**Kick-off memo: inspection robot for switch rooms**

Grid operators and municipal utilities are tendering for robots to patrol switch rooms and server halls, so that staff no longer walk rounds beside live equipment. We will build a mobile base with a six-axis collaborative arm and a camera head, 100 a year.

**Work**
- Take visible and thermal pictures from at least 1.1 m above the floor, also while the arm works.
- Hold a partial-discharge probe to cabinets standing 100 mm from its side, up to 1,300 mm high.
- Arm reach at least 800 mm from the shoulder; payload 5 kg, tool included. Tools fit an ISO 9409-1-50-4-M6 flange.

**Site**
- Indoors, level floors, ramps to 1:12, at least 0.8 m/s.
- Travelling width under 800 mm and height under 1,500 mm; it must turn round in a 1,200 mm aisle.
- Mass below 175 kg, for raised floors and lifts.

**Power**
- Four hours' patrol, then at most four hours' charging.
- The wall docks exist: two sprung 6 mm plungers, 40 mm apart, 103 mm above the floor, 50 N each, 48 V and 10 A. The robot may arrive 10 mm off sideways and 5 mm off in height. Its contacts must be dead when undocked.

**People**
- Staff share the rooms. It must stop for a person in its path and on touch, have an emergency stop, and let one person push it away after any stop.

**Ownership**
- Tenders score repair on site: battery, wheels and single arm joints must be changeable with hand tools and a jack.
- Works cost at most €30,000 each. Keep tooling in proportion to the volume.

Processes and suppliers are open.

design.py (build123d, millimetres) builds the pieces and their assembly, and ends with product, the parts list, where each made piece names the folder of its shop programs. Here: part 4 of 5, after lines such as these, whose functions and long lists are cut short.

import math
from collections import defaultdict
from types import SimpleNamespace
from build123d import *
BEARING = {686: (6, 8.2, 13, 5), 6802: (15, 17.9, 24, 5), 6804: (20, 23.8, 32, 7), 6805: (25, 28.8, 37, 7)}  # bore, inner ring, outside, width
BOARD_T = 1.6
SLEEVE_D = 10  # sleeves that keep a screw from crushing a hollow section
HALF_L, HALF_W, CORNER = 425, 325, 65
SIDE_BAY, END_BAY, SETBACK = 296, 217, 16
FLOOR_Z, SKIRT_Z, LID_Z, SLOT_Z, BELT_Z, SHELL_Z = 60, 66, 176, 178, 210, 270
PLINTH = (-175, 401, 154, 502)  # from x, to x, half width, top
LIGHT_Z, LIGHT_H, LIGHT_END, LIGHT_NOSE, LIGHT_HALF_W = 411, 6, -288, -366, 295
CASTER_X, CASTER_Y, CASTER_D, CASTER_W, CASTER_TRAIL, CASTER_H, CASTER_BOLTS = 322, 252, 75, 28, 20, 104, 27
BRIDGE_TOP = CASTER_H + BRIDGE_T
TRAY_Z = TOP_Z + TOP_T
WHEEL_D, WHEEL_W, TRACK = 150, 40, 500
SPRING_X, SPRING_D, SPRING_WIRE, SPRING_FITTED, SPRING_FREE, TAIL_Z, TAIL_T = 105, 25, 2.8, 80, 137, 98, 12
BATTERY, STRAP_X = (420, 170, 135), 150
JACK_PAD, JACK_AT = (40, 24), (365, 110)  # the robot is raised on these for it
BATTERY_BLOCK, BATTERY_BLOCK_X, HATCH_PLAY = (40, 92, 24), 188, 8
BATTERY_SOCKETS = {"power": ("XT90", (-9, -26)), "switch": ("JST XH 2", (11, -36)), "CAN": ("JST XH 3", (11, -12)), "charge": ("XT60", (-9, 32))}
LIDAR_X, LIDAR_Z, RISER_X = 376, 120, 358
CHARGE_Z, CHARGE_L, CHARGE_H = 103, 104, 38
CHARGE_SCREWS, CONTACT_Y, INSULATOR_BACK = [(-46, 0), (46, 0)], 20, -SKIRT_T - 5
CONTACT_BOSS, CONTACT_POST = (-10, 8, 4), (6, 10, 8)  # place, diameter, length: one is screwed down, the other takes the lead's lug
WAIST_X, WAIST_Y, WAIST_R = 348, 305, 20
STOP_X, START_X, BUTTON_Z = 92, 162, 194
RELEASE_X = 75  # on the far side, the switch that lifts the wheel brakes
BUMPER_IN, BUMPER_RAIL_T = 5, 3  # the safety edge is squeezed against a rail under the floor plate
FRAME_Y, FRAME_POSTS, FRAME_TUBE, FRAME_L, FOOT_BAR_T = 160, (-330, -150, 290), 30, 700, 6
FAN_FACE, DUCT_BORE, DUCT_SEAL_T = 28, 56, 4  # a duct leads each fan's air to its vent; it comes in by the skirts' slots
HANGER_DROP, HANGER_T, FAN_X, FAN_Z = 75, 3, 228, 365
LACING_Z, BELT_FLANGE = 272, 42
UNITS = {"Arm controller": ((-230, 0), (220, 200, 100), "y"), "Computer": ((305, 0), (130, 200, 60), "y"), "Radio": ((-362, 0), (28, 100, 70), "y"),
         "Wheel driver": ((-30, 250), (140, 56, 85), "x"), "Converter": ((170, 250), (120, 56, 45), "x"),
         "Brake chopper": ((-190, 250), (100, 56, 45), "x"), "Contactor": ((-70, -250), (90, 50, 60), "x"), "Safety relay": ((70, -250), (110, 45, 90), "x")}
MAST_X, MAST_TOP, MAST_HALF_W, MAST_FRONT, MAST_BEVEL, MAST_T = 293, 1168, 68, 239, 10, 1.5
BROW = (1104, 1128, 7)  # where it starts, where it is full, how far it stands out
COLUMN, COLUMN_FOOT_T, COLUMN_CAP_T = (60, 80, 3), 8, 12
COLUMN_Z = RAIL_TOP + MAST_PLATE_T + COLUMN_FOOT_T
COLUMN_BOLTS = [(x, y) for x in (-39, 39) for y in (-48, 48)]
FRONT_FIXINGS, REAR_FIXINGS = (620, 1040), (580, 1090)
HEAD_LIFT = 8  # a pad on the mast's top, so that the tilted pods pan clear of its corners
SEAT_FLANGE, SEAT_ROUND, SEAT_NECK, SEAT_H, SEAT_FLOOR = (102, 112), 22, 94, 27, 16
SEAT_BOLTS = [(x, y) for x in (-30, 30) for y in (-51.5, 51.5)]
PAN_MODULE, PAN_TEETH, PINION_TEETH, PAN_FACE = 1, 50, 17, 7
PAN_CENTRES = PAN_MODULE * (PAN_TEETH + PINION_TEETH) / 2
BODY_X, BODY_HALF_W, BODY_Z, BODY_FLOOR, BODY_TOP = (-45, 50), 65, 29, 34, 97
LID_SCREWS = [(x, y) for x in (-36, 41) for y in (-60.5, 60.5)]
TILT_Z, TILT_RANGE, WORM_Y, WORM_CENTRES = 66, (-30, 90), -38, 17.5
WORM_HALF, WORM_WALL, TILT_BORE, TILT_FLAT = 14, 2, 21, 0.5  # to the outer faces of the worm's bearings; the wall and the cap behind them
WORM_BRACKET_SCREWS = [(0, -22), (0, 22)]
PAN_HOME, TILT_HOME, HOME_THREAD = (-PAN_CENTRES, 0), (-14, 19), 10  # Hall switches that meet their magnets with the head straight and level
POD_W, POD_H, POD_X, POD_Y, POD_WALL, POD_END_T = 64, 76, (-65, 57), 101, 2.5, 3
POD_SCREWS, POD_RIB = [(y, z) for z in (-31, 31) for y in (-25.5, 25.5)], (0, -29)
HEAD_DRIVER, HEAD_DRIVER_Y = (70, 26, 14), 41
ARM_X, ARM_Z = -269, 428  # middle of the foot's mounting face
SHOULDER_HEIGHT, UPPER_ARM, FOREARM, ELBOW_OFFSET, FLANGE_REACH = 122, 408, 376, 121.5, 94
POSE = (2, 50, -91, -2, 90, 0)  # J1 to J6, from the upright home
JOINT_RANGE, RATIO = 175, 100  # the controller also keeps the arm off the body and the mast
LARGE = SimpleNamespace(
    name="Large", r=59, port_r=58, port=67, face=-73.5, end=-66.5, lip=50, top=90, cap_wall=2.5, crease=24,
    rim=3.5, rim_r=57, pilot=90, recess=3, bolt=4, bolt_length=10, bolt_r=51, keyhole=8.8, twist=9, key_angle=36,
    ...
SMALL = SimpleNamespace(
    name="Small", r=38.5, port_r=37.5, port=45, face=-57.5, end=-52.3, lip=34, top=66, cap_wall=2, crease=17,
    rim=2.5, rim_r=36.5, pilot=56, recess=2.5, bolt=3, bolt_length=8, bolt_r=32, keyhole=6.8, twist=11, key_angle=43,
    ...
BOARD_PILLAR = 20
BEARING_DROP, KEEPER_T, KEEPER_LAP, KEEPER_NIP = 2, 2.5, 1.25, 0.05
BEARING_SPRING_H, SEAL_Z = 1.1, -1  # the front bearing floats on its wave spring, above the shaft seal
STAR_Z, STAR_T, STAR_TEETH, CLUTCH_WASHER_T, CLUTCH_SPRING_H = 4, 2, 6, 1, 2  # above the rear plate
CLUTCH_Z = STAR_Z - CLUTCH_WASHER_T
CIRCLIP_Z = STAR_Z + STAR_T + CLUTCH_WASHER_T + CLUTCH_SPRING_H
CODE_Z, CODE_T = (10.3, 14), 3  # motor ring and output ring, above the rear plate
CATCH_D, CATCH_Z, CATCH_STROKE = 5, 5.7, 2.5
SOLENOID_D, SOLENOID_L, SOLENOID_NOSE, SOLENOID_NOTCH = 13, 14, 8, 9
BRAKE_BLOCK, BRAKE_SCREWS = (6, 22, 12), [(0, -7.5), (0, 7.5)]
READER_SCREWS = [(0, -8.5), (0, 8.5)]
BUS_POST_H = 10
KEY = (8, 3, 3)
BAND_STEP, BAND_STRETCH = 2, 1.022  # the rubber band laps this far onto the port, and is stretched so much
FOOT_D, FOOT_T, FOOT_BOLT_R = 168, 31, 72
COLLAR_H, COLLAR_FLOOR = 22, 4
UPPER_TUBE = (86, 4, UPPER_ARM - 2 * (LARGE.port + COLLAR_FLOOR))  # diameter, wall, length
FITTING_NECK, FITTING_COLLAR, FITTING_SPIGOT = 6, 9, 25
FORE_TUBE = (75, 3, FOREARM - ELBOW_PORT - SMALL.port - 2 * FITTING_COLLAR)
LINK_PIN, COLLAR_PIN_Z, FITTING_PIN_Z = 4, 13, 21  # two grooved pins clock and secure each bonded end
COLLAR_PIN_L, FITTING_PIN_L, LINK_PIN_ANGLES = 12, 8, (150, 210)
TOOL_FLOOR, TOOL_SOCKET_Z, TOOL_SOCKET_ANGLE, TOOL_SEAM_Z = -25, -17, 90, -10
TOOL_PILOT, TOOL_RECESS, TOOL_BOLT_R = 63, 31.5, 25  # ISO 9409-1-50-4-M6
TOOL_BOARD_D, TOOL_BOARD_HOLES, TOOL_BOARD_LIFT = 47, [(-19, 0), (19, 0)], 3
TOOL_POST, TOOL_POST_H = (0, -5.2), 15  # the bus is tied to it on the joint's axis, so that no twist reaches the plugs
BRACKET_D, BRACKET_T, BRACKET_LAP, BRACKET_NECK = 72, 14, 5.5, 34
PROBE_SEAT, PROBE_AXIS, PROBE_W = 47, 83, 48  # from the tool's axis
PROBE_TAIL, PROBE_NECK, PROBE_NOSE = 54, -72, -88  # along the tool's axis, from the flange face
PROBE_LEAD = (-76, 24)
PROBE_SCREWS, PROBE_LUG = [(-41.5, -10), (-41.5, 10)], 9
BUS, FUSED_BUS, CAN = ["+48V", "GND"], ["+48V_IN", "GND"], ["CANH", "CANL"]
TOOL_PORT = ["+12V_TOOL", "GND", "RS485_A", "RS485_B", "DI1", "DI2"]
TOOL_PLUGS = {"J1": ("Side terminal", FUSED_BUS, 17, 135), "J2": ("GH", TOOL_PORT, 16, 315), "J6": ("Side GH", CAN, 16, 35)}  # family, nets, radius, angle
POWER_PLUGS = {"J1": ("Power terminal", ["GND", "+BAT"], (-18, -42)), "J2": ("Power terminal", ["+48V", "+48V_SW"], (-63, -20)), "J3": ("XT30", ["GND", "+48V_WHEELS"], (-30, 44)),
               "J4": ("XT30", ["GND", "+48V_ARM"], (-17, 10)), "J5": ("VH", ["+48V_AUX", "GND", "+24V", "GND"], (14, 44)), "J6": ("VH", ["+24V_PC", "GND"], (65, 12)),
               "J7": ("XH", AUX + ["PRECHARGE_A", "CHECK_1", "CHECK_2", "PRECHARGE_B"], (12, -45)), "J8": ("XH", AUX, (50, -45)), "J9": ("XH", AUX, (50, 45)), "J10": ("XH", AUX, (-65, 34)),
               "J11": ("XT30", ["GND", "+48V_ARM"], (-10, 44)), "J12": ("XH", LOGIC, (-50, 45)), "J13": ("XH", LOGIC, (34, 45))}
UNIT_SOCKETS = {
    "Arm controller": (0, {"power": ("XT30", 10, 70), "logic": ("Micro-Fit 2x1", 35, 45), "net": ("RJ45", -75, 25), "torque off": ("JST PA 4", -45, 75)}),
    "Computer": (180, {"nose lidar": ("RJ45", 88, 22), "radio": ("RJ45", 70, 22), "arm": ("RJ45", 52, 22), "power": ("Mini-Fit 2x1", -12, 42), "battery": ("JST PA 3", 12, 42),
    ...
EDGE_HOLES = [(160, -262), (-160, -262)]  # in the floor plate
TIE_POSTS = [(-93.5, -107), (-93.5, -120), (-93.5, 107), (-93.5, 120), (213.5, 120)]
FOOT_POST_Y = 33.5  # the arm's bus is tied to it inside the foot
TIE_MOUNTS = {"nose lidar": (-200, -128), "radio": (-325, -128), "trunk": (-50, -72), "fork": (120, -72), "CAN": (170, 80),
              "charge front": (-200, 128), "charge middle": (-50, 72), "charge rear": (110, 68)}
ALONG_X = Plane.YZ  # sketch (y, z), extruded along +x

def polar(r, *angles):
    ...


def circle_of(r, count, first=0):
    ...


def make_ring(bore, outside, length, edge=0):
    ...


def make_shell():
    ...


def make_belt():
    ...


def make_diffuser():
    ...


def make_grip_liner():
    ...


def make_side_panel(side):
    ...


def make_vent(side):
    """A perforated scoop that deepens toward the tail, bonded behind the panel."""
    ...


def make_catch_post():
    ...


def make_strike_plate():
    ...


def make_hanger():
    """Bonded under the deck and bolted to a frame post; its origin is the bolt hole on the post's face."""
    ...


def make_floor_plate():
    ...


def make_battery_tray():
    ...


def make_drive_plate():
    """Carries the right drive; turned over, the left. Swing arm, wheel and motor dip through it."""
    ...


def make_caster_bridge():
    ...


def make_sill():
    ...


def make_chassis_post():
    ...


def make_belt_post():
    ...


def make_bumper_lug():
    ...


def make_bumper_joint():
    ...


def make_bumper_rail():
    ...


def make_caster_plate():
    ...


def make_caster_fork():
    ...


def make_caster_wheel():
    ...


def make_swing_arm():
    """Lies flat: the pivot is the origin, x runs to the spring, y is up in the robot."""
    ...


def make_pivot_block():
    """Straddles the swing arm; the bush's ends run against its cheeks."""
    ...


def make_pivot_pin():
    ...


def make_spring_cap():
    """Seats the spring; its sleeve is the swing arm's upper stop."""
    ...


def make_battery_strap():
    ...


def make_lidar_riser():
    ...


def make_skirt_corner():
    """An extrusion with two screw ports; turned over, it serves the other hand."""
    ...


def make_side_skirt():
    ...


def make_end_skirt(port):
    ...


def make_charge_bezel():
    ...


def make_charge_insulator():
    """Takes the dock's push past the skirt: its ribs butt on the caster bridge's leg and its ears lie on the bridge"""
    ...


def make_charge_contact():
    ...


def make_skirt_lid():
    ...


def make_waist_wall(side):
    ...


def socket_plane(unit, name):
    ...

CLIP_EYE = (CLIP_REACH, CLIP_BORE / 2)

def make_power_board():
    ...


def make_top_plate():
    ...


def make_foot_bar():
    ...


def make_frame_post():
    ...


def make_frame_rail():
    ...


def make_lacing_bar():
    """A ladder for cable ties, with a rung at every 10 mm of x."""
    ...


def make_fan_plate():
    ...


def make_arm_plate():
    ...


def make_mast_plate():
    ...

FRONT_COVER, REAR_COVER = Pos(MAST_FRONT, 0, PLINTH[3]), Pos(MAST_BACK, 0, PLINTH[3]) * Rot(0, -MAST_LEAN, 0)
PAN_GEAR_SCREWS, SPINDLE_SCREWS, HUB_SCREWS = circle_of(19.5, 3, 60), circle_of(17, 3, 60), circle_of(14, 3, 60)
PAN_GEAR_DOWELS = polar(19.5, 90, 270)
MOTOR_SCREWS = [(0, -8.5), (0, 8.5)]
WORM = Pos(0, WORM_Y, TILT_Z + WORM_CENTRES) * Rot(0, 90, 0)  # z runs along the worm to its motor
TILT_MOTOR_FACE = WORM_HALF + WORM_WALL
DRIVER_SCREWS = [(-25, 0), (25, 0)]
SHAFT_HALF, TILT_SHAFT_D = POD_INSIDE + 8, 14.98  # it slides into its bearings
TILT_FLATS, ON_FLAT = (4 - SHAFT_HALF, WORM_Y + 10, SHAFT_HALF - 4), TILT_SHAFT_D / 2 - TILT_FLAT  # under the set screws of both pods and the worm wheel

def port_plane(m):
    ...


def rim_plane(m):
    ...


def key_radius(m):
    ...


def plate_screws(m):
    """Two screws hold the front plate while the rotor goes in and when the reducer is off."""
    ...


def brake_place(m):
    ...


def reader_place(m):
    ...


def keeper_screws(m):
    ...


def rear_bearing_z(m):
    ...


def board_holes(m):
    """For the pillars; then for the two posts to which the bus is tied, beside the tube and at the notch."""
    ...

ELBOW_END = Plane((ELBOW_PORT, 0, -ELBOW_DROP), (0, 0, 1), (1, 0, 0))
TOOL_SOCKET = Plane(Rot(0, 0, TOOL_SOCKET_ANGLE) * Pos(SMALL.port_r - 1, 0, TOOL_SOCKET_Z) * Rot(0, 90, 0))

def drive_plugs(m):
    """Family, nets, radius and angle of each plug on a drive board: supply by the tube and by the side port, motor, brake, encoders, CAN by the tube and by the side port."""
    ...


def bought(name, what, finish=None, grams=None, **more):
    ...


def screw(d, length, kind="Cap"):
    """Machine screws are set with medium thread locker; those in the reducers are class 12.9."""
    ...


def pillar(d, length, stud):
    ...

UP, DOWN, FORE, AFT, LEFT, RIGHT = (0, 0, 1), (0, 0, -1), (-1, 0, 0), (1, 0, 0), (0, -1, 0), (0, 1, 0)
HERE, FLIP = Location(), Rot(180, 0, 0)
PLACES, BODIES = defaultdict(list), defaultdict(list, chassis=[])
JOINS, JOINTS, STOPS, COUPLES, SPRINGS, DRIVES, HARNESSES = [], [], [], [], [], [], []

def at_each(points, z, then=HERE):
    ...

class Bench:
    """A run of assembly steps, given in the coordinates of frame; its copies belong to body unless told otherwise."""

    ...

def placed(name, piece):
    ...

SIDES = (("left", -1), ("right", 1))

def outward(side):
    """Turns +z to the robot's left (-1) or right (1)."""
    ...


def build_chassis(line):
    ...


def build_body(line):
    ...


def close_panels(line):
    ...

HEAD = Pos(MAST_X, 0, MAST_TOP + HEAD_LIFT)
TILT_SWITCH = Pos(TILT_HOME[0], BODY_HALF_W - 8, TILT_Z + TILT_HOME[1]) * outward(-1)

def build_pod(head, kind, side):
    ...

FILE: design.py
def build_head(line):
    head = line.aside(HEAD)
    seat = head.put("Pan seat")
    head.put(bought("Gear dowel", "ISO2338 3x10"), *at_each(PAN_GEAR_DOWELS, SEAT_FLOOR - 5), join=(seat, "press"))
    head.put("Home magnet", Pos(*PAN_HOME, SEAT_FLOOR - 3), join=(seat, "glue"))
    upper = head.bearing(6804, "head", "chassis", Pos(0, 0, SEAT_FLOOR - BEARING[6804][3]), UP)
    gear = head.put("Pan gear", Pos(0, 0, SEAT_FLOOR))
    head.put(screw(3, 12), *at_each(PAN_GEAR_SCREWS, SEAT_FLOOR + PAN_FACE))

    b = head.aside(body="head")
    body = b.put("Head body")
    b.put("Home switch", Pos(*PAN_HOME, BODY_FLOOR))
    spindle = b.put("Pan spindle")
    b.put(screw(3, 8), *at_each(SPINDLE_SCREWS, BODY_FLOOR + 3))
    b.put("Head driver", Pos(0, HEAD_DRIVER_Y, BODY_FLOOR))
    b.within(Pos(0, HEAD_DRIVER_Y, 0)).put(screw(3, 10, "Sunk"), *at_each(DRIVER_SCREWS, BODY_Z, FLIP), way=DOWN)
    b.put("Home switch", TILT_SWITCH, way=LEFT, travel=30)
    pan = b.within(Pos(PAN_CENTRES, 0, 0))
    pan_motor = pan.unit([("Pan motor", "head"), ("Pan motor shaft", "pan pinion")], Pos(0, 0, BODY_FLOOR))
    pan.put(screw(2, 8), *at_each(MOTOR_SCREWS, BODY_Z, FLIP), way=DOWN)
    pinion = pan.aside(Pos(0, 0, SEAT_FLOOR + 0.5), "pan pinion")
    pinion.put("Pan pinion")
    pinion.put(screw(3, 4, "Set"), Pos(5.5, 0, 9) * Rot(0, 90, 0), way=AFT)
    pan.fit("pinion", pinion, DOWN)
    for side in (-1, 1):
        inner, outer = b.bearing(6802, "pods", "head", Pos(0, side * (BODY_HALF_W - 5), TILT_Z) * outward(side), (0, side, 0))
        JOINS.append([outer, body, "press"])
    tilt, worm = b.aside(WORM), b.aside(WORM, "worm")
    tilt.put("Worm bracket", WORM.inverse())
    shaft = worm.put("Worm")
    for z, way in ((-WORM_HALF, DOWN), (WORM_HALF - BEARING[686][3], UP)):
        JOINS.append([worm.bearing(686, "worm", "head", Pos(0, 0, z), way)[0], shaft, "press"])
    tilt.fit("worm", worm, DOWN)
    tilt_motor = tilt.unit([("Tilt motor", "head"), ("Tilt motor shaft", "worm")], Pos(0, 0, TILT_MOTOR_FACE))
    tilt.put("Worm cap", Pos(0, 0, -TILT_MOTOR_FACE), way=DOWN)
    tilt.put(screw(2, 35), *at_each(MOTOR_SCREWS, -TILT_MOTOR_FACE, FLIP), way=DOWN)
    b.steps += [{"group": "tilt drive", "steps": tilt.steps}, {"put": ["@tilt drive"], "path": [[0, 4, 0], [0, 0, 150]]}]
    b.within(Pos(0, -BODY_HALF_W, TILT_Z) * outward(-1)).put(screw(3, 14, "Sunk"), *at_each(WORM_BRACKET_SCREWS, 0))
    wheel = Pos(0, WORM_Y, TILT_Z) * outward(1)
    b.steps.append({"put": [b.copy("Worm wheel", wheel, "pods")], "path": [[0, 0, -3], [0, 20, 0], [0, 0, 150]]})
    b.put("Tilt shaft", Pos(0, 0, TILT_Z) * Rot(0, 0, 90), way=RIGHT, travel=200, body="pods")
    b.steps.append({"put": [b.copy(screw(3, 4, "Set"), wheel * Pos(ON_FLAT + 4, 0, 10) * Rot(0, 90, 0), "pods")], "path": [[8, 0, 0], [0, 12, 0], [0, 0, 150]]})
    head.fit("head body", b)  # a sleeve through the empty lower seat backs the upper bearing's inner ring
    lower = head.bearing(6804, "head", "chassis", HERE, DOWN)  # pressed on both of its rings at once
    for inner, outer in (upper, lower):
        JOINS.extend([[inner, spindle, "press"], [outer, seat, "press"]])
    head.put("Spindle circlip", Pos(0, 0, -1.25), way=DOWN, body="head", join=(spindle, "snap"))
    for kind, side in (("Camera", -1), ("Thermal", 1)):
        build_pod(head, kind, side)

    top = line.within(HEAD)
    slip_ring = top.unit([("Slip ring", "chassis"), ("Slip ring rotor", "head")])
    top.put(screw(3, 6), *at_each(polar(17.5, 0, 180), -5))
    top.put("Drive bush", Pos(0, 0, 23), body="head", join=(slip_ring[1], "press"))  # the spindle is pushed over it and turns it by friction
    top.fit("head", head)
    JOINS.append(["Drive bush-1", spindle, "press"])
    top.put(screw(4, 12, "Button"), *at_each(SEAT_BOLTS, 5), travel=16)
    top.put("Head lid", Pos(0, 0, BODY_TOP), body="head")
    top.put(screw(3, 8, "Sunk"), *at_each(LID_SCREWS, BODY_TOP + 3), body="head")
    for side in (-1, 1):
        back = top.within(Pos(0, side * POD_Y, TILT_Z) * ALONG_X.offset(POD_X[1]).location, "pods")
        back.put("Pod back")
        back.put(screw(3, 8, "Button"), *at_each(POD_SCREWS, POD_END_T))

    top.joint("pan", "chassis", "head", (0, 0, SEAT_FLOOR / 2))
    top.joint("pan pinion", "head", "pan pinion", (PAN_CENTRES, 0, BODY_FLOOR))
    top.joint("tilt", "head", "pods", (0, 0, TILT_Z), RIGHT, range=list(TILT_RANGE))
    top.within(WORM).joint("worm", "head", "worm")
    COUPLES.append({"follows": "pan pinion", "drive": "pan", "ratio": PAN_TEETH / PINION_TEETH, "between": ["Pan pinion-1", gear]})
    COUPLES.append({"follows": "worm", "drive": "tilt", "ratio": 50, "between": ["Worm-1", "Worm wheel-1"], "unit": True})
    DRIVES.append({"joint": "pan", "by": pan_motor, "rated": 1.5, "peak": 3, "speed": 60})
    DRIVES.append({"joint": "tilt", "by": tilt_motor, "rated": 0.35, "peak": 0.9, "speed": 12})


def build_mast(line):
    b = line.aside()
    column = b.put("Column", Pos(MAST_X, 0, COLUMN_Z))
    b.put("Column foot", Pos(MAST_X, 0, COLUMN_Z - COLUMN_FOOT_T), way=DOWN, join=(column, "weld"))  # TIG welds
    b.put("Column cap", HEAD, join=(column, "weld"))
    fixings = [Pos(MAST_X - COLUMN[0] / 2, 0, z) * Rot(0, 90, 0) for z in FRONT_FIXINGS]
    b.put("Column sleeve", *fixings, way=AFT, join=(column, "weld"))
    stays = [REAR_COVER * Pos(-MAST_T, 0, z - PLINTH[3]) for z in REAR_FIXINGS]
    for name, place in zip(("Lower stay", "Upper stay"), stays):
        b.put(name, place, way=AFT, join=(column, "weld"))
    line.fit("column", b)
    line.within(Pos(MAST_X, 0, 0)).put(screw(6, 20), *at_each(COLUMN_BOLTS, COLUMN_Z))

    b = line.aside()
    cover = b.put("Front mast cover", FRONT_COVER)
    b.put("Cover boss", *[Pos(MAST_FRONT + MAST_T, 0, z) * Rot(0, 90, 0) for z in FRONT_FIXINGS], way=AFT, join=(cover, "glue"))
    b.put("Brow", Pos(MAST_FRONT, 0, BROW[0]), way=FORE, join=(cover, "glue"))
    line.fit("front cover", b, FORE)
    line.put(screw(5, 70), *[place * Pos(0, 0, COLUMN[0] + 3) for place in fixings], way=AFT)
    line.put("Rear mast cover", REAR_COVER, way=AFT)
    for place in stays:
        line.within(place * Pos(MAST_T, 0, 0) * Rot(0, 90, 0)).put(screw(4, 10, "Button"))
    build_head(line)


def build_module(m, axis, frame, case, output):
    """One joint on the bench. case: the link that carries its housing; output: the link at its flange."""
    b, name, rotor = Bench(case, frame), m.name, f"{axis} rotor"
    width, bolts = BEARING[m.bearing][3], circle_of(m.gear_r, m.gear_bolts, 180 / m.gear_bolts)
    pillars, posts = board_holes(m)[:-2], board_holes(m)[-2:]
    housing = b.put(f"{name} housing")
    stator = b.put(f"{name} stator", join=(housing, "press"))  # shrunk in, with the housing at 120 C

    plate = b.aside(Pos(0, 0, m.shoulder))
    front = plate.put(f"{name} front plate")
    plate.put(f"{name} shaft seal", Pos(0, 0, SEAL_Z), way=DOWN, join=(front, "press"))
    b.fit(f"{axis} front plate", plate, DOWN)
    b.put(screw(3, 12, "Sunk"), *at_each(plate_screws(m), m.shoulder - m.plate, FLIP), way=DOWN)

    spindle = b.aside(body=rotor)
    shaft = spindle.put(f"{name} rotor shaft")
    magnets = spindle.put(f"{name} magnet ring", Pos(0, 0, m.stator_z[0] + 3), join=(shaft, "glue"))
    spindle.put(f"{name} tube bush", Pos(0, 0, m.deck + CODE_Z[0] + CODE_T - m.bush[1]), join=(shaft, "press"))
    floating = spindle.bearing(m.bearing, rotor, case, Pos(0, 0, m.stator_z[0] - width), DOWN)
    rear = b.aside()
    rear.put(f"{name} rear plate", Pos(0, 0, m.seat))
    fixed = rear.bearing(m.bearing, rotor, case, Pos(0, 0, rear_bearing_z(m)), DOWN)
    rear.put(f"{name} bearing keeper", Pos(0, 0, rear_bearing_z(m) - KEEPER_T), way=DOWN)
    rear.put(screw(2.5, m.keeper_screw, "Sunk"), *at_each(keeper_screws(m), m.deck))
    spindle.fit(f"{axis} rear plate", rear)  # by a sleeve on the inner ring, through the plate's bore
    JOINS.extend([rings[0], shaft, "press"] for rings in (floating, fixed))
    b.put(f"{name} bearing spring", Pos(0, 0, m.stator_z[0] - width - BEARING_SPRING_H))
    b.fit(f"{axis} rotor", spindle)
    b.put(pillar(3, BOARD_PILLAR, m.deck - m.seat + 6), *at_each(pillars, m.deck))

    out = Bench(output, OUTPUTS[axis], b.steps)
    reducer = [b.copy(f"{name} reducer case"), out.copy(f"{name} flexspline"), b.copy(f"{name} wave generator", body=rotor)]
    b.step(reducer, DOWN)
    JOINS.append([reducer[2], shaft, "glue"])  # retaining compound; the flat carries the torque
    b.put(screw(m.gear_bolt, m.gear_bolt_length), *at_each(bolts, m.shoulder - m.plate - m.gear_flange_t, FLIP), way=DOWN)
    hub = out.aside(Pos(0, 0, m.face))
    flange = hub.put(f"{name} output flange")
    tube = hub.put(f"{name} wire tube", join=(flange, "glue"))
    hub.put(f"{name} liner", Pos(0, 0, 0.5 - m.recess), join=(tube, "glue"))
    b.fit(f"{axis} flange", hub, DOWN)
    out.put(screw(m.hub_bolt, m.hub_bolt_length), *at_each(circle_of(m.hub_r, m.hub_bolts), m.face + m.hub_bolt - m.recess + 0.8, FLIP), way=DOWN)

    clutch = b.within(Pos(0, 0, m.deck), rotor)
    clutch.put(f"{name} clutch seat", Pos(0, 0, -BEARING_DROP))
    clutch.put(f"{name} clutch washer", Pos(0, 0, CLUTCH_Z))
    star = clutch.put(f"{name} brake star", Pos(0, 0, STAR_Z), body=f"{axis} star")
    washer = clutch.put(f"{name} clutch washer", Pos(0, 0, STAR_Z + STAR_T))
    clutch.put(f"{name} clutch spring", Pos(0, 0, CIRCLIP_Z - CLUTCH_SPRING_H))
    clutch.put(f"{name} circlip", Pos(0, 0, CIRCLIP_Z), join=(shaft, "snap"))
    clutch.joint(f"{axis} clutch", rotor, f"{axis} star", (0, 0, STAR_Z), holds_by=[washer, star])
    clutch.put(f"{name} motor code ring", Pos(0, 0, CODE_Z[0]), join=(shaft, "glue"))  # medium-strength retaining compound: both rings come off with a puller
    clutch.put(f"{name} output code ring", Pos(0, 0, CODE_Z[1]), body=output, join=(tube, "glue"))

    deck = b.within(Pos(0, 0, m.deck))
    brake, reader = deck.aside(brake_place(m)), deck.within(reader_place(m))
    brake.put("Brake block")
    solenoid = brake.unit([("Brake solenoid", case), ("Brake catch", f"{axis} catch")], way=AFT)
    b.fit(f"{axis} brake", brake)
    deck.within(brake_place(m)).put(screw(3, 18), *at_each(BRAKE_SCREWS, BRAKE_BLOCK[2]))
    reader.put(f"{name} read head")
    reader.put(screw(2, 6), *at_each(READER_SCREWS, 2))
    board = deck.aside(Pos(0, 0, BOARD_PILLAR))
    board.put(f"{name} drive board")
    board.put("Bus post", *at_each(posts, BOARD_T))
    board.put(screw(3, 8, "Button"), *at_each(posts, 0, FLIP), way=DOWN)
    b.fit(f"{axis} board", board)
    b.put(pillar(3, m.cap_pillar, 6), *at_each(pillars, m.deck + BOARD_PILLAR + BOARD_T))

    rides = axis in ("J1", "J2")  # these two housings turn on their own flanges
    angle = POSE[int(axis[1]) - 1] * (-1 if axis in ("J2", "J3") else 1)
    b.joint(axis, *((output, case) if rides else (case, output)), range=[-JOINT_RANGE - angle, JOINT_RANGE - angle])
    b.joint(rotor, case, rotor)
    COUPLES.append({"follows": rotor, "drive": axis, "ratio": RATIO if rides else -RATIO, "between": [reducer[2], reducer[1]], "unit": True})
    # rated is the reducer's torque for its full life; at 80% the motor gives 112 N m in a large joint and 24 in a small one without a pause
    DRIVES.append({"joint": axis, "by": [stator, magnets], "rated": m.rated, "peak": m.peak, "speed": m.speed, "brake": True})
    brake.joint(f"{axis} brake", case, f"{axis} catch", (0, 0, CATCH_Z), FORE, "slide", range=[0, CATCH_STROKE])
    STOPS.extend({"joint": f"{axis} brake", "at": end, "between": solenoid[::-1]} for end in (0, CATCH_STROKE))
    DRIVES.append({"joint": f"{axis} brake", "by": solenoid, "rated": 1, "peak": 1.6, "speed": 150})  # rated: holding, seated; peak: pulling in over the whole stroke
    return b


def stand_screws(port, m):
    """The hexagon screws stand in the port before its flange is twisted onto them."""
    port.put(screw(m.bolt, m.bolt_length, "Hex"), *[Rot(0, 0, a) * Pos(m.bolt_r, 0, m.rim) * Rot(0, 0, 30) for a in m.bolt_angles])


def bolt_collar(port):
    """Each screw is brought in beside the tube, then lowered into its counterbore."""
    for x, y in polar(LARGE.bolt_r, *LARGE.bolt_angles):
        port.steps.append({"put": [port.copy(screw(4, 12), Pos(x, y, 5.5))], "path": [port.way(0, 0, 40), port.way(4 * x, 4 * y, 0)]})


def pin_link(link, piece, r, z, *into):
    """Drives one end's pins while the glue is wet; r is where their inner ends stop."""
    for angle in LINK_PIN_ANGLES:
        pin = link.within(Rot(0, 0, angle)).put(piece, Pos(r, 0, z) * Rot(0, 90, 0), way=AFT, travel=40)
        JOINS.extend([pin, other, "press"] for other in into)


def couple(port, m, name, group, flange_comes, band=None):
    """Twists a group into a keyhole coupling, keys it and closes it with its band."""
    sense = 1 if flange_comes else -1
    port.fit(name, group, (0, 0, sense), 60, turn={"at": port.point(0, 0, 0), "axis": port.way(*UP), "angle": -sense * m.twist})
    port.within(Rot(0, 0, m.key_angle)).put("Coupling key", Pos(key_radius(m), 0, -KEY[2] / 2), way=AFT, travel=30)
    if not band:
        port.put(f"{m.name} slider", Pos(0, 0, m.rim), in_place="opened")
    port.put(band or f"{m.name} band", Pos(0, 0, -BAND_STEP), in_place="opened")  # stretched on


LARGE_PORT, SMALL_PORT = port_plane(LARGE).location, port_plane(SMALL).location
HOUSINGS, OUTPUTS = {}, {"J1": Pos(ARM_X, 0, ARM_Z + SHOULDER_HEIGHT)}
HOUSINGS["J1"] = OUTPUTS["J1"] * Rot(0, 0, POSE[0] - 90)
OUTPUTS["J2"] = HOUSINGS["J1"] * LARGE_PORT * Pos(0, 0, -LARGE.face)
HOUSINGS["J2"] = OUTPUTS["J2"] * Rot(0, 0, -POSE[1])
HOUSINGS["J3"] = HOUSINGS["J2"] * Pos(UPPER_ARM, 0, 0) * Rot(0, 0, 180)
OUTPUTS["J3"] = HOUSINGS["J3"] * Rot(0, 0, 180 - POSE[2])
HOUSINGS["J4"] = OUTPUTS["J3"] * Pos(FOREARM, 0, -ELBOW_OFFSET) * Rot(0, 180, 0)
OUTPUTS["J4"] = HOUSINGS["J4"] * Rot(0, 0, POSE[3])
for before, axis, angle in (("J4", "J5", POSE[4]), ("J5", "J6", POSE[5])):
    HOUSINGS[axis] = OUTPUTS[before] * Pos(0, 0, SMALL.face) * SMALL_PORT.inverse()
    OUTPUTS[axis] = HOUSINGS[axis] * Rot(0, 0, angle)
TOOL = OUTPUTS["J6"] * Pos(0, 0, SMALL.face)
FLANGE = OUTPUTS["J6"] * Pos(0, 0, -FLANGE_REACH)
MODULES = {"J1": (LARGE, "shoulder", "chassis"), "J2": (LARGE, "upper arm", "shoulder"), "J3": (LARGE, "upper arm", "forearm"),
           "J4": (SMALL, "forearm", "wrist 1"), "J5": (SMALL, "wrist 1", "wrist 2"), "J6": (SMALL, "wrist 2", "tool")}


def build_arm(line):
    joints = {axis: build_module(m, axis, HOUSINGS[axis], case, output) for axis, (m, case, output) in MODULES.items()}
    flange_of = lambda axis: line.within(OUTPUTS[axis] * Pos(0, 0, MODULES[axis][0].face), MODULES[axis][2])
    stand_screws(joints["J1"].within(LARGE_PORT), LARGE)
    for axis in ("J4", "J5", "J6"):
        stand_screws(joints[axis].within(SMALL_PORT), SMALL)

    foot = line.within(Pos(ARM_X, 0, ARM_Z))
    foot.put("Foot")
    foot.put(screw(8, 35), *at_each(circle_of(FOOT_BOLT_R, 4, 45), FOOT_T - 10))
    stand_screws(flange_of("J1"), LARGE)
    couple(flange_of("J1"), LARGE, "J1", joints["J1"], True)

    near, far = (Bench("upper arm", HOUSINGS[axis] * LARGE_PORT, joints["J2"].steps) for axis in ("J2", "J3"))
    link = near.aside()
    tube = link.put("Upper arm tube", Pos(0, 0, COLLAR_FLOOR))
    for end, z in ((near, COLLAR_PIN_Z), (far, UPPER_TUBE[2] + 2 * COLLAR_FLOOR - COLLAR_PIN_Z)):
        b = Bench("upper arm", end.frame, link.steps)
        collar = b.put("Collar", way=DOWN, join=(tube, "glue"))
        pin_link(link, "Collar pin", UPPER_TUBE[0] / 2 - UPPER_TUBE[1], z, collar, tube)
        b.put("Coupling key", Rot(0, 0, LARGE.key_angle) * Pos(key_radius(LARGE), 0, -KEY[2] / 2), way=DOWN, join=(collar, "press"))
    near.fit("upper arm", link, travel=30)
    bolt_collar(near)
    near.fit("J3", joints["J3"], travel=30)
    bolt_collar(far)
    couple(flange_of("J2"), LARGE, "J2", joints["J2"], True)

    elbow = flange_of("J3").aside()
    elbow.put("Elbow")
    stand_screws(elbow, LARGE)
    stand_screws(elbow.within(ELBOW_END.location), SMALL)
    couple(flange_of("J3"), LARGE, "elbow", elbow, False)
    near, far = flange_of("J3").within(ELBOW_END.location), line.within(HOUSINGS["J4"] * SMALL_PORT, "forearm")
    link = near.aside()
    tube = link.put("Forearm tube", Pos(0, 0, FITTING_COLLAR))
    for end, z in ((near, FITTING_PIN_Z), (far, FORE_TUBE[2] + 2 * FITTING_COLLAR - FITTING_PIN_Z)):
        fitting = Bench("forearm", end.frame, link.steps).put("Tube fitting", way=DOWN, join=(tube, "glue"))
        pin_link(link, "Fitting pin", FORE_TUBE[0] / 2 - FITTING_PIN_L, z, fitting, tube)
    couple(near, SMALL, "forearm", link, True, "Link band")
    couple(far, SMALL, "J4", joints["J4"], False, "Link band")
    JOINS.extend([f"Link band-{k}", f"Tube fitting-{k}", "press"] for k in (1, 2))  # they grip by their own stretch
    couple(flange_of("J4"), SMALL, "J5", joints["J5"], False)
    couple(flange_of("J5"), SMALL, "J6", joints["J6"], False)

    tool = Bench("tool", TOOL)
    tool.put("Tool end")
    tool.put("Board spacer", *at_each(TOOL_BOARD_HOLES, TOOL_FLOOR))
    board = tool.aside(Pos(0, 0, TOOL_FLOOR + TOOL_BOARD_LIFT))
    board.put("Tool board")
    board.put("Tool post", Pos(*TOOL_POST, BOARD_T))
    board.put(screw(3, 8, "Button"), Pos(*TOOL_POST, 0) * FLIP, way=DOWN)
    tool.fit("tool board", board)
    tool.put(screw(3, 10), *at_each(TOOL_BOARD_HOLES, TOOL_FLOOR + TOOL_BOARD_LIFT + BOARD_T))
    tool.within(TOOL_SOCKET.location).put("Tool socket")
    stand_screws(tool, SMALL)
    couple(flange_of("J6"), SMALL, "tool end", tool, False)

    for k, (axis, (m, case, _)) in enumerate(MODULES.items()):
        joint = line.within(HOUSINGS[axis], case)
        joint.put(f"{m.name} gasket", rim_plane(m).location, travel=70, join=(f"{m.name} housing-{k % 3 + 1}", "glue"))
        joint.put(f"{m.name} cap", travel=70)
        joint.put(screw(3, 12 if m is LARGE else 10), *at_each(polar(m.pillar_r, *m.pillar_angles), m.top - 4), travel=30)

    hand = line.within(FLANGE, "tool")
    hand.put(bought("Flange dowel", "ISO2338 6x12"), Pos(-TOOL_BOLT_R, 0, -6), way=DOWN, join=("Tool end-1", "press"))
    hand.put("Probe bracket", way=DOWN)
    hand.put(screw(6, 12), *at_each(circle_of(TOOL_BOLT_R, 4, 45), -5.5, FLIP), way=DOWN)
    nose = hand.aside(Pos(-PROBE_AXIS, 0, PROBE_NOSE))
    ring = nose.put("Probe ring")
    nose.put("Probe sensor", Pos(0, 0, 3), join=(ring, "glue"))
    probe = hand.aside()
    JOINS.append([ring, probe.put("Probe case"), "glue"])
    probe.fit("probe nose", nose, DOWN)
    hand.fit("probe", probe, FORE)
    hand.put(screw(4, 16), *at_each(PROBE_SCREWS, BRACKET_LAP + PROBE_LUG), travel=20)
    line.within(TOOL * TOOL_SOCKET.location, "tool").put("Probe plug", travel=30, join=("Tool socket-1", "press"))  # pushed on and held by its coupling nut


# ---------------------------------------------------------------- wiring
# Rails: the start button works the battery's main switch; the battery gives 48 V, fused at 30 A, to the power board, and reports its state to the computer by CAN.
#   Through the contactors, 15 A each go on to the power stages of the wheel driver and the arm controller.
#   Ahead of the contactors, the converter makes 24 V, 8 A for computer, safety relay, fans, light tape and the logic of both drives; the computer feeds radio, lidars and head by PoE.
#   The brake chopper takes what the drives feed back when the battery is full or the contactors are open.
# Safety: a lidar's field or a bumper makes a protective stop: the safety relay halts both drives, which stand under power and go on when the way is clear.
#   The stop button, or a drive that does not stand still, also takes their torque off on two channels a second later and drops both contactors, and the brakes close.
#   Arm program and odometry live on through it, and the joints' encoders are absolute. A reset needs the mirror contacts of both contactors and both precharge relays closed.
# Wheels: the wheel driver has a motor and brake cable and an encoder cable to each side. The release switch breaks the driver's enable and puts its 24 V on both brakes,
#   so that the robot can be pushed after any stop; the computer shuts down at 10 % charge, which leaves power for that.
# Arm: one twisted bus of 48 V and CAN runs from joint to joint, fused again at 6.3 A in the wrist, where it gets thinner; each joint's board drives its motor and brake and reads its two encoders.
# Head: the head driver, behind the slip ring, drives and homes pan and tilt, feeds both cameras and talks to each on a serial line.


def named_holds(via):
    holds = {f"h{k}": stop for k, stop in enumerate(via) if isinstance(stop, dict)}
    return holds, [f"h{k}" if isinstance(stop, dict) else stop for k, stop in enumerate(via)]


def harness(name, after, a, b, via, wires=(), cable=None, **cover):
    """One lead from end a to end b. via: free lengths, points and holds; wires: (net, size and colour, amps), from pin 1 on."""
    holds, run = named_holds(via)
    if cable:
        cores = [[net, str(k), str(k), colour, amps] for k, (net, colour, amps) in enumerate(wires, 1)]
        content = {"cables": [{"kind": cable[0], "d": cable[1], "from": "a", "to": "b", **({"cores": cores} if cores else {"amps": 0.3})}]}
    else:
        content = {"wires": [[net, f"a.{k}", f"b.{k}", size, amps] for k, (net, size, amps) in enumerate(wires, 1)]}
    HARNESSES.append({"name": name, "after": after, "ends": {"a": a, "b": b}, "holds": holds, "runs": [{"via": ["a", *run, "b"], **cover}], **content})


def cores(nets, size, colours, amps):
    return [(net, f"{size} {colour}".strip(), amps) for net, colour in zip(nets, colours.split())]


def on_board(copy, ref, **more):
    return {"board": copy, "ref": ref, **more}


def lead(copy, at, out):
    return {"on": copy, "by": "lead", "at": list(at), "out": list(out)}


def stuck(copy, at, along, by="tape"):
    return {"by": by, "on": copy, "at": list(at), "along": list(along)}


def tie(copy, at, along):
    return {"tie": copy, "at": list(at), "along": list(along)}


def tie_mount(name, lift=2.5):
    return tie(f"Tie mount-{list(TIE_MOUNTS).index(name) + 1}", (*TIE_MOUNTS[name], TRAY_Z + 5 + lift), AFT)


def tie_post(x, y, d):
    return tie(f"Pillar 3x12x6-{TIE_POSTS.index((x, y)) + 1}", (x - math.copysign(3.7 + d / 2, x), y, TRAY_Z + 5), UP)


def laced(side, x, d=3):
    return tie(f"Lacing bar-{1 + (side > 0)}", (x, side * FRAME_Y, LACING_Z + 3 + d / 2), RIGHT)


def unit_socket(unit, name, **more):
    face = Bench("chassis", Pos(*UNITS[unit][0], TRAY_Z) * socket_plane(unit, name).location)
    return face.socket(f"{unit}-1", UNIT_SOCKETS[unit][1][name][0], (0, 0, 2), UP, AFT, keyed="by labels", **more)


def battery_socket(name):
    family, (x, y) = BATTERY_SOCKETS[name]
    return Bench("chassis", Pos(BATTERY_BLOCK_X, 0, FLOOR_Z + BATTERY[2])).socket("Battery-1", family, (x, y, BATTERY_BLOCK[2]), UP, RIGHT, keyed="by labels")


PATCH = ("Cat6 slim patch cable", 3.8)
WHEEL_CABLES = {"motor": (cores("UVW", "", "brown black grey", 5) + cores(["BRAKE+", "BRAKE-"], "", "red blue", 0.3), ("5x0.5 robot cable", 5.6)),
                "encoder": (cores(["+5V", "GND", "DATA+", "DATA-"], "", "red black white blue", 0.1), ("4x0.14 screened robot cable", 4))}

def wire_base():
    after, power = "Power board-1", lambda ref: on_board("Power board-1", ref, keyed="by labels")
    pair = lambda ref, size, amps: cores(POWER_PLUGS[ref][1], size, "black red" if "XT" in POWER_PLUGS[ref][0] else "red black orange black", amps)
    clip = {"by": "Cable clip-1", "at": Bench("chassis", PLACES["Cable clip"][0]).point(0, *CLIP_EYE), "along": list(FORE)}
    harness("Battery", after, battery_socket("power"), power("J1"), [59, clip, 148, [50, -38, 285]], cores(POWER_PLUGS["J1"][1], "6 mm2 silicone", "black red", 26))
    harness("Battery data", after, battery_socket("CAN"), unit_socket("Computer", "battery"), [65], cores([*CAN, "GND"], "AWG24", "white blue black", 0.1), cover="twisted")
    harness("Contactor", after, power("J2"), unit_socket("Contactor", "poles"), [190, [-35, -55, 298], laced(-1, -70, 11), 46], cores(POWER_PLUGS["J2"][1], "6 mm2 silicone", "red orange", 22.5))
    harness("Wheel supply", after, power("J3"), unit_socket("Wheel driver", "power"), [140, [11, 75, 282], laced(1, 10, 5.8), 52], pair("J3", "AWG16 silicone", 10))
    harness("Arm supply", after, power("J4"), unit_socket("Arm controller", "power"), [165, [-10, 10, 290]], pair("J4", "AWG16 silicone", 12.5))
    harness("Arm logic", after, power("J12"), unit_socket("Arm controller", "logic"), [130, [-35, 48, 272]], pair("J12", "AWG22", 1))
    harness("Wheel logic", after, power("J13"), unit_socket("Wheel driver", "logic"), [148, [65, 75, 275], laced(1, 30), 55], pair("J13", "AWG22", 1))
    harness("Brake chopper", after, power("J11"), unit_socket("Brake chopper", "power"), [235, [10, 70, 305], [-90, 115, 295], laced(1, -100, 5.8), 130, [-170, 190, 262]], pair("J11", "AWG16 silicone", 1))
    harness("Converter", after, power("J5"), unit_socket("Converter", "power"), [170, [65, 75, 280], laced(1, 130, 6.4), 65], cores(POWER_PLUGS["J5"][1][:2], "AWG18 silicone", "red black", 5) + pair("J5", "AWG18 silicone", 6.6)[2:], cover="braid")
    harness("Computer supply", after, power("J6"), unit_socket("Computer", "power"), [145, [130, 12, 272]], pair("J6", "AWG20 silicone", 3.7))
    harness("Relay supply", after, power("J7"), unit_socket("Safety relay", "power"), [140, [55, -80, 275], laced(-1, 60, 4.5), 70],
            cores(POWER_PLUGS["J7"][1], "AWG24", "red black orange white blue yellow", 0.4), cover="braid")
    harness("Light", "@shell", lead("Light tape-1", (LIGHT_END, LIGHT_HALF_W - 9, LIGHT_Z + LIGHT_H / 2), AFT), power("J10"), [295, [-200, 275, 390], [-120, 215, 295], laced(1, -110), 190, [-50, 60, 280]], pair("J10", "AWG24", 0.2))
    for k, (name, side) in enumerate(SIDES):
        fan = lead(f"Fan-{k + 1}", (FAN_X - 30, side * (FRAME_Y + 22), FAN_Z - 20), FORE)
        harness(f"{name.title()} fan", after, power(f"J{8 + k}"), fan, [140, [90, side * 80, 275], laced(side, 90), 165, [115, side * 200, 315]], pair("J8", "AWG24", 0.1))
        for what, y, loop in (("motor", side * 107, 188), ("encoder", side * 120, 180)):
            motor, plug, d = Bench("chassis", Pos(0, y, WHEEL_D / 2) * Rot(0, -70, 0)), unit_socket("Wheel driver", f"{name} {what}"), WHEEL_CABLES[what][1][1]
            onward = [197 - y, [plug["at"][0], -60, 270], laced(1, round(plug["at"][0], -1), d), 50 if what == "motor" else 60] if side < 0 else [125]
            harness(f"{name.title()} wheel {what}", after, lead(f"Wheel motor-{k + 1}", motor.point(0, 0, 39), motor.way(*UP)), plug,
                    [loop, [-102, y, 140], tie_post(TIE_POSTS[0][0], y, d), *onward], *WHEEL_CABLES[what])

    harness("Contactor coil", after, unit_socket("Safety relay", "coil"), unit_socket("Contactor", "coil"), [155, [-30, -195, 239]],
            cores(["K1+", "K1-", "K2+", "K2-", "MIRROR_1", "MIRROR_2"], "AWG24", "red black orange brown white blue", 0.2), cover="braid")
    for unit, name, way in (("Wheel driver", "wheels", [62, laced(-1, 40), 365, [20, -90, 318], [0, 0, 330], [-15, 100, 315], laced(1, -20), 56]),
                            ("Arm controller", "arm", [66, laced(-1, 20), 190, [-10, -90, 300]])):
        harness(f"{unit} stop", after, unit_socket("Safety relay", name), unit_socket(unit, "torque off"), way, cores(["HALT", "STO_A", "STO_B", "GND"], "AWG24", "red yellow orange black", 0.05), cover="braid")
    harness("Stop button", after, lead("Stop button-1", (STOP_X, 32 - WAIST_Y, BUTTON_Z), RIGHT), unit_socket("Safety relay", "stop"), [220, [125, -248, 196], [168, -238, 215], [150, -195, 245]],
            cores(["STOP_A1", "STOP_A2", "STOP_B1", "STOP_B2"], "AWG24", "yellow yellow orange orange", 0.1), cover="braid")
    harness("Start button", after, lead("Start button-1", (START_X, 32 - WAIST_Y, BUTTON_Z), RIGHT), battery_socket("switch"),
            [175, [198, -238, 215], [192, -205, 268], laced(-1, 190), 165, [197, -65, 272]], cores(["MAIN_SWITCH", "MAIN_RETURN"], "AWG24", "white black", 0.1))
    harness("Release switch", after, lead("Release switch-1", (RELEASE_X, WAIST_Y - 32, BUTTON_Z), LEFT), unit_socket("Wheel driver", "release"), [160, [RELEASE_X, 242, 215], [65, 195, 255]],
            cores(["+24V_LOGIC", "BRAKE+", "ENABLE_1", "ENABLE_2"], "AWG24", "red blue yellow yellow", 0.6), cover="braid")
    harness("Safety link", after, unit_socket("Safety relay", "computer"), unit_socket("Computer", "safety"), [140, [110, -195, 292], laced(-1, 170, 4), 120],
            cores(["HALT", "RESET", "FIELD_A", "FIELD_B"], "AWG24", "red blue yellow orange", 0.1), cover="braid")
    for (x, y), copy, name, way in zip(EDGE_HOLES, (2, 1), ("rear", "front"), ([310, [180, -252, 215], [160, -200, 272]], [430, [-160, -250, 215], [-125, -215, 292], [0, -200, 296]])):
        harness(f"{name.title()} bumper", after, lead(f"Bumper-{copy}", (x, BUMPER_IN - HALF_W, FLOOR_Z - 10), RIGHT), unit_socket("Safety relay", f"{name} edge", fitted_in_place=True),
                [68, {"by": f"Grommet-{3 - copy}", "at": [x, y, FLOOR_Z + 3], "along": list(UP)}, *way], cores(["EDGE_1", "EDGE_2"], "", "brown white", 0.01), ("2x0.14 cable", 3))
    ends = {name: {"on": f"Charge contact-{k + 1}", "by": "ring M4", "at": [SETBACK - HALF_L + CONTACT_POST[2], side * (CONTACT_Y + CONTACT_POST[0]), CHARGE_Z], "out": [0, side, 0], "row": list(AFT),
                   "after": "Charge contact-1"} for k, (name, side) in enumerate(SIDES)}
    taped = lambda x, y, along=AFT: {**stuck("Caster bridge-1", (x, y, BRIDGE_TOP + 2), along), "after": "@nose skirt"}
    HARNESSES.append({"name": "Charging", "after": after, "ends": {**ends, "battery": battery_socket("charge")},
                      "holds": {**{f"{name} hold": taped(-CASTER_X - 20, side * 92) for name, side in SIDES}, "across": taped(30 - CASTER_X, 40, RIGHT),
                                **{place: tie_mount(f"charge {place}", 3.8) for place in ("front", "middle", "rear")}},
                      "runs": [*([name, 112, [-394, side * 82, 106], f"{name} hold"] for name, side in SIDES),
                               ["left hold", 155, [-298, -60, 112], "across", 270, [-300, 122, 190], [-280, 125, 228], "front"], ["right hold", 245, [-305, 115, 140], [-300, 131, 190], [-280, 131, 228], "front"],
                               ["front", 180, [-115, 118, 226], [-95, 85, 226], "middle", 165, "rear", 120, [160, 50, 262], "battery"]],
                      "wires": [["CHARGE+", "left.1", "battery.2", "AWG14 silicone red", 10], ["GND", "right.1", "battery.1", "AWG14 silicone black", 10]]})

    lidar = lambda k, end: lead(f"Lidar-{k}", (end * (LIDAR_X - 26), 0, LIDAR_Z + 25), (-end, 0, 0))
    far = {"nose lidar": lidar(1, -1), "radio": unit_socket("Radio", "net"), "arm": unit_socket("Arm controller", "net")}
    HARNESSES.append({"name": "Network", "after": after, "ends": {**far, **{f"{name} port": unit_socket("Computer", name) for name in far}},
                      "holds": {"t1": tie_mount("radio"), "t2": tie_mount("nose lidar", 3.5), "t3": tie_mount("trunk", 4.2), "t4": tie_mount("fork", 4.2)},
                      "runs": [["radio", 85, [-360, -110, 238], "t1", 130, "t2"], ["nose lidar", 270, [-315, -70, 165], [-292, -127, 212], "t2"], ["t2", 180, [-115, -118, 226], [-95, -85, 226], "t3"],
                               ["arm", 52, "t3"], ["t3", 180, "t4"], *(["t4", 105, f"{name} port"] for name in far)],
                      "cables": [{"kind": PATCH[0], "d": PATCH[1], "from": name, "to": f"{name} port", "amps": 0.2} for name in far]})
    harness("Tail lidar", after, lidar(2, 1), unit_socket("Computer", "tail lidar"), [250, [260, 105, 150], tie_post(*TIE_POSTS[-1], PATCH[1]), 115, [180, 105, 262]], cable=PATCH)
    harness("Wheel bus", after, unit_socket("Wheel driver", "CAN"), unit_socket("Computer", "CAN"), [240, [45, 130, 232], tie_mount("CAN"), 85], cores(["CANH", "CANL", "GND"], "AWG24", "white blue black", 0.1), cover="twisted")
    computer = Bench("chassis", Pos(*UNITS["Computer"][0], TRAY_Z + UNITS["Computer"][1][2]))
    harness("Mast", "Slip ring-1", lead("Slip ring-1", (MAST_X, 0, MAST_TOP + HEAD_LIFT - 7), DOWN), computer.socket("Computer-1", "RJ45", (-40, 0, 0), UP, AFT, keyed="by labels"),
            [755, [MAST_X, 18, FRONT_FIXINGS[1]], stuck("Column foot-1", (MAST_X, 18, COLUMN_Z - COLUMN_FOOT_T / 2), UP), 150], cable=PATCH)


def wire_head():
    head = Bench("head", HEAD)
    port = lambda by, x, y=0: head.socket("Head driver-1", by, (x, HEAD_DRIVER_Y + y, BODY_FLOOR + HEAD_DRIVER[2]), UP, RIGHT, keyed="by labels")
    servo = cores(["MOTOR+", "MOTOR-"], "AWG28 PTFE", "red black", 0.5) + cores(["+5V", "GND", "A", "B"], "AWG28 PTFE", "orange grey white blue", 0.05)
    harness("Slip ring", "@head", lead("Slip ring rotor-1", head.point(0, 0, 30), UP), port("JST GH 8", -28), [90, head.point(-4, 0, 46), head.point(-22, 12, 60), head.point(-28, 33, 66)],
            cores([f"PAIR_{k}{pole}" for k in range(1, 5) for pole in "+-"], "AWG28 PTFE", "white orange yellow green red blue grey brown", 0.3), cover="twisted")
    harness("Pan motor", "@head", lead("Pan motor-1", head.point(PAN_CENTRES, 11, 72), RIGHT), port("JST GH 6", 31), [45], servo)
    harness("Tilt motor", "@head", lead("Tilt motor-1", head.point(36, WORM_Y, TILT_Z + WORM_CENTRES - 11), DOWN), head.socket("Head driver-1", "JST ZH 6", (18, HEAD_DRIVER_Y - 13, 44), LEFT, AFT),
            [88, head.point(26, -26, 50), head.point(17, 0, 46)], servo)
    for k, (name, place, x, length, over) in enumerate((("Pan", Pos(*PAN_HOME, BODY_FLOOR), -28, 42, (-32, 6, 52)), ("Tilt", TILT_SWITCH, -14, 85, (-16, 14, 70))), 1):
        switch = head.within(place)
        harness(f"{name} home", "@head", lead(f"Home switch-{k}", switch.point(0, 0, 4), switch.way(*UP)), head.socket("Head driver-1", "JST SH 3", (x, HEAD_DRIVER_Y - 13, 44), LEFT, AFT, keyed="by labels"),
                [length, head.point(*over)], cores(["+5V", "GND", "HOME"], "AWG30 PTFE", "red black white", 0.01))
    for kind, side, out, length in (("Camera", -1, 14, 200), ("Thermal", 1, 8, 190)):  # through the tilt shaft and out of its slot
        way = [head.point(*p) for p in ((0, side * SHAFT_HALF, TILT_Z), (0, out + side * 14, TILT_Z - 1), (0, out, TILT_Z + 8), (12, 30, 86))]
        harness(f"{kind} module", "@head", head.socket(f"{kind} module-1", "JST SH 6", (-14, side * (POD_Y + 6), TILT_Z), AFT, UP), port("JST SH 6", 19, 6 * side), [length, *way],
                cores(["+12V", "GND", "VIDEO+", "VIDEO-"], "AWG30 silicone", "red black white blue", 0.3) + cores(["TX>RX", "RX>TX"], "AWG30 silicone", "yellow green", 0.01), cover="twisted")


def bus(name, after, near, far, via, size, amps):
    """Supply and CAN, twisted together between two holds; beyond each they part to a terminal and a latching plug."""
    holds, trunk = named_holds([near.hold, *via, far.hold])
    ends, runs = {}, [{"via": trunk, "cover": "twisted"}]
    for key, end, fork in (("a", near, trunk[0]), ("b", far, trunk[-1])):
        ends.update({key: end.supply, f"{key} CAN": end.can})
        runs += [[fork, *end.to_supply, key], {"via": [fork, *end.to_can, f"{key} CAN"], "cover": "twisted"}]
    plus = near.net if near.net == far.net else f"{near.net}>{far.net}"
    wires = [[net, f"a.{a}", f"b.{b}", wire, load] for (net, wire, load), a, b in zip(cores([plus, "GND"], f"AWG{size} silicone", "red black", amps), near.pins, far.pins)]
    wires += [[net, f"a CAN.{k}", f"b CAN.{k}", wire, load] for k, (net, wire, load) in enumerate(cores(CAN, "AWG28 silicone", "white blue", 0.1), 1)]
    HARNESSES.append({"name": f"Bus to {name}", "after": after, "ends": ends, "holds": holds, "runs": runs, "wires": wires})


def bus_end(supply, can, hold, to_supply, to_can, net="+48V", pins=(1, 2)):
    return SimpleNamespace(supply=supply, can=can, hold=hold, to_supply=to_supply, to_can=to_can, net=net, pins=pins)


def wire_arm():
    tube_end, port_end, tubes, ports = {}, {}, {}, {}
    for k, (axis, (m, case, _)) in enumerate(MODULES.items()):
        large, copy = m is LARGE, lambda piece: f"{m.name} {piece}-{k % 3 + 1}"
        board = copy("drive board")
        plugs, level, edge = drive_plugs(m), m.deck + BOARD_PILLAR, m.board_r - m.notch + 3.5
        toward = lambda ref: Bench(case, HOUSINGS[axis] * Rot(0, 0, plugs[ref][3]))
        over = lambda ref, r, rise: [toward(ref).point(r, 0, level), toward(ref).point(r, 0, level + 0.7 * rise), toward(ref).point((r + plugs[ref][2]) / 2, 0, level + rise)]
        rise, solenoid = 27 if large else 18, brake_place(m).position.length + SOLENOID_L - 1
        motor = cores("UVW", "AWG18 PTFE" if large else "AWG24 PTFE", "yellow green blue", 8 if large else 2) + cores(plugs["J3"][1][3:], "AWG22 PTFE" if large else "AWG28 PTFE", "white black", 0.01)
        for name, unit, ref, at, out, height, length, wires in (
                ("motor", copy("stator"), "J3", (m.stator / 2 - 4, 0, m.stator_z[1]), UP, rise - 2, 80 if large else 65, motor),
                ("brake", f"Brake solenoid-{k + 1}", "J4", (solenoid, 0, m.deck + CATCH_Z + SOLENOID_D / 2), UP, 16, 45 if large else 38, cores(plugs["J4"][1], "AWG28 PTFE", "red black", 0.2)),
                ("encoders", copy("read head"), "J5", (m.star + 8.5, 0, m.deck + 10), AFT, 15, 45, cores(plugs["J5"][1], "AWG30 PTFE", "red black yellow green blue white", 0.05))):
            harness(f"{axis} {name}", f"@{axis} board", lead(unit, toward(ref).point(*at), toward(ref).way(*out)), on_board(board, ref, fitted_in_place=name == "motor"), [length, *over(ref, edge, height)], wires)
        housing, post, beside = toward("J2"), toward("J1"), 5.8 if large else 5
        plug = lambda ref: on_board(board, ref, out=housing.way(*UP), fitted_in_place=True, keyed="by length")
        tube_end[axis] = bus_end(plug("J1"), plug("J6"), tie(f"Bus post-{2 * k + 1}", post.point(m.tube / 2 + 3.5, -beside, level + BUS_POST_H), post.way(0.55, 0, 0.85)),
                                 [36 if large else 27], [22 if large else 15])
        port_end[axis] = bus_end(plug("J2"), plug("J7"), tie(f"Bus post-{2 * k + 2}", housing.point(board_holes(m)[-1][0] + beside + 0.7, 0, level + 7), housing.way(*UP)),
                                 [42 if large else 31], [31 if large else 21], plugs["J2"][1][0])
        tubes[axis] = [housing.point(0, 0, level - 5), housing.point(0, 0, m.face)]
        ports[axis] = [housing.point(m.port - 3, 0, 0), housing.point(edge + 1, 0, m.seat / 2 + 2)]

    elbow, tool, hand = Bench("forearm", OUTPUTS["J3"] * Pos(0, 0, LARGE.face)), Bench("tool", TOOL), Bench("tool", FLANGE)
    outlet = lambda family, y: Bench("chassis").socket("Arm controller-1", family, (ARM_X, y, TRAY_Z + UNITS["Arm controller"][1][2]), UP, AFT, keyed="by labels")
    controller = bus_end(outlet("XT30", 27), outlet("JST GH 2", 5), tie(f"Pillar 3x12x6-{len(TIE_POSTS) + 1}", (ARM_X, FOOT_POST_Y - 6.5, ARM_Z + 6), UP), [112], [122], pins=(2, 1))
    last = lambda ref: on_board("Tool board-1", ref, out=tool.way(*polar(-1, TOOL_PLUGS[ref][3])[0], 0), after="@tool board")
    relief = tie("Tool post-1", tool.point(0, 0, TOOL_FLOOR + TOOL_BOARD_LIFT + BOARD_T + TOOL_POST_H - 2.5), tool.way(*UP))
    tool_end = bus_end(last("J1"), last("J6"), {**relief, "after": "@tool board"}, [15], [18], FUSED_BUS[0])
    bus("J1", "@J1", tube_end["J1"], controller, [207, *tubes["J1"]], 16, 12.5)
    bus("J2", "@J2", tube_end["J2"], port_end["J1"], [215, *tubes["J2"], *ports["J1"]], 16, 12.5)
    bus("J3", "@J3", port_end["J2"], port_end["J3"], [420, *ports["J2"][::-1], *ports["J3"]], 16, 12.5)
    bus("J4", "@J4", tube_end["J3"], port_end["J4"], [570, *tubes["J3"], elbow.point(20, 0, -35), elbow.point(*ELBOW_END.origin), *ports["J4"]], 16, 6)
    bus("J5", "@J5", tube_end["J4"], port_end["J5"], [165, *tubes["J4"], *ports["J5"]], 20, 4.1)
    bus("J6", "@J6", tube_end["J5"], port_end["J6"], [165, *tubes["J5"], *ports["J6"]], 20, 2.1)
    bus("the tool", "@tool end", tube_end["J6"], tool_end, [126, tubes["J6"][0]], 20, 0.2)
    socket = tool.within(TOOL_SOCKET.location)
    harness("Tool socket", "Tool socket-1", lead("Tool socket-1", socket.point(0, 0, -8), socket.way(*DOWN)), on_board("Tool board-1", "J2", fitted_in_place=True),
            [55, tool.point(2, 18, -15), tool.point(10, 6, -8), tool.point(12, -7, -5)], cores(TOOL_PORT, "AWG30 PTFE", "red black white blue yellow green", 0.2))
    harness("Probe", "Probe plug-1", {"on": "Tool socket-1", "drawn": "Probe plug-1", "by": "M8 8", "fitted_in_place": True, "at": socket.point(0, 15, 17.5), "out": socket.way(*RIGHT)},
            hand.socket("Probe sensor-1", "lead", (-PROBE_AXIS, 0, PROBE_NOSE + 63), UP, AFT),
            [80, stuck("Probe case-1", hand.point(PROBE_LEAD[0], PROBE_W / 2 - 1, PROBE_LEAD[1]), hand.way(*LEFT), "glue"), 62], cores(TOOL_PORT[:4], "", "brown black white blue", 0.1), ("4x0.14 cable", 3.6))


if __name__ == "__main__":
    line = Bench("chassis")
    build_chassis(line)
    build_body(line)
    build_mast(line)
    build_arm(line)
    close_panels(line)
    wire_base()
    wire_head()
    wire_arm()

    assembly = Compound(children=[
        *placed("Floor plate", make_floor_plate()),  # Floor plate
        *placed("Caster bridge", make_caster_bridge()),  # Caster bridge
        *placed("Sill", make_sill()),  # Sill
        *placed("Chassis post", make_chassis_post()),  # Chassis post
        *placed("Bumper lug", make_bumper_lug()),  # Bumper lug
        *placed("Bumper rail", make_bumper_rail()),  # Bumper rail
        *placed("Jack pad", make_ring(0, *JACK_PAD)),  # Jack pad
        *placed("Battery tray", make_battery_tray()),  # Battery tray
        *placed("Drive plate", make_drive_plate()),  # Drive plate
        *placed("Top plate", make_top_plate()),  # Top plate
        *placed("Belt post", make_belt_post()),  # Belt post
        *placed("Foot bar", make_foot_bar()),  # Foot bar
        *placed("Frame post", make_frame_post()),  # Frame post
        *placed("Frame rail", make_frame_rail()),  # Frame rail
        *placed("Lacing bar", make_lacing_bar()),  # Lacing bar
        *placed("Fan plate", make_fan_plate()),  # Fan plate
        *placed("Side skirt", make_side_skirt()),  # Side skirt
        *placed("Skirt lid", make_skirt_lid()),  # Skirt lid
        *placed("Battery strap", make_battery_strap()),  # Battery strap
        *placed("Nose skirt", make_end_skirt(port=True)),  # Nose skirt
        *placed("Tail skirt", make_end_skirt(port=False)),  # Tail skirt
        *placed("Left waist wall", make_waist_wall(-1)),  # Left waist wall
        *placed("Right waist wall", make_waist_wall(1)),  # Right waist wall
        *placed("Skirt corner", make_skirt_corner()),  # Skirt corner
        *placed("Swing arm", make_swing_arm()),  # Swing arm
        *placed("Pivot block", make_pivot_block()),  # Pivot block
        *placed("Spring cap", make_spring_cap()),  # Spring cap
        *placed("Lidar riser", make_lidar_riser()),  # Lidar riser
        *placed("Arm plate", make_arm_plate()),  # Arm plate
        *placed("Mast plate", make_mast_plate()),  # Mast plate
        *placed("Pivot pin", make_pivot_pin()),  # Pivot pin
        *placed("Wheel spring", make_ring(SPRING_D - 2 * SPRING_WIRE, SPRING_D, SPRING_FITTED)),  # Wheel spring
        *placed("Bumper joint", make_bumper_joint()),  # Bumper joint
        *placed("Charge bezel", make_charge_bezel()),  # Charge bezel
        *placed("Charge insulator", make_charge_insulator()),  # Charge insulator
        *placed("Charge contact", make_charge_contact()),  # Charge contact
        *placed("Power board", make_power_board()),  # Power board
        *placed("Belt", make_belt()),  # Belt
        *placed("Shell", make_shell()),  # Shell
        *placed("Grip liner", make_grip_liner()),  # Grip liner
        *placed("Diffuser", make_diffuser()),  # Diffuser
        *placed("Hanger", make_hanger()),  # Hanger
        *placed("Post sleeve", make_ring(5, SLEEVE_D, FRAME_TUBE + 3)),  # Post sleeve
        *placed("Catch post", make_catch_post()),  # Catch post
        *placed("Strike plate", make_strike_plate()),  # Strike plate
        *placed("Left side panel", make_side_panel(-1)),  # Left side panel
        *placed("Right side panel", make_side_panel(1)),  # Right side panel
        *placed("Left vent", make_vent(-1)),  # Left vent
        *placed("Right vent", make_vent(1)),  # Right vent
        *placed("Duct seal", make_ring(DUCT_BORE, DUCT_BORE + 7, DUCT_SEAL_T)),  # Duct seal
        *placed("Caster plate", make_caster_plate()),  # Caster plate
        *placed("Caster fork", make_caster_fork()),  # Caster fork
        *placed("Caster wheel", make_caster_wheel()),  # Caster wheel
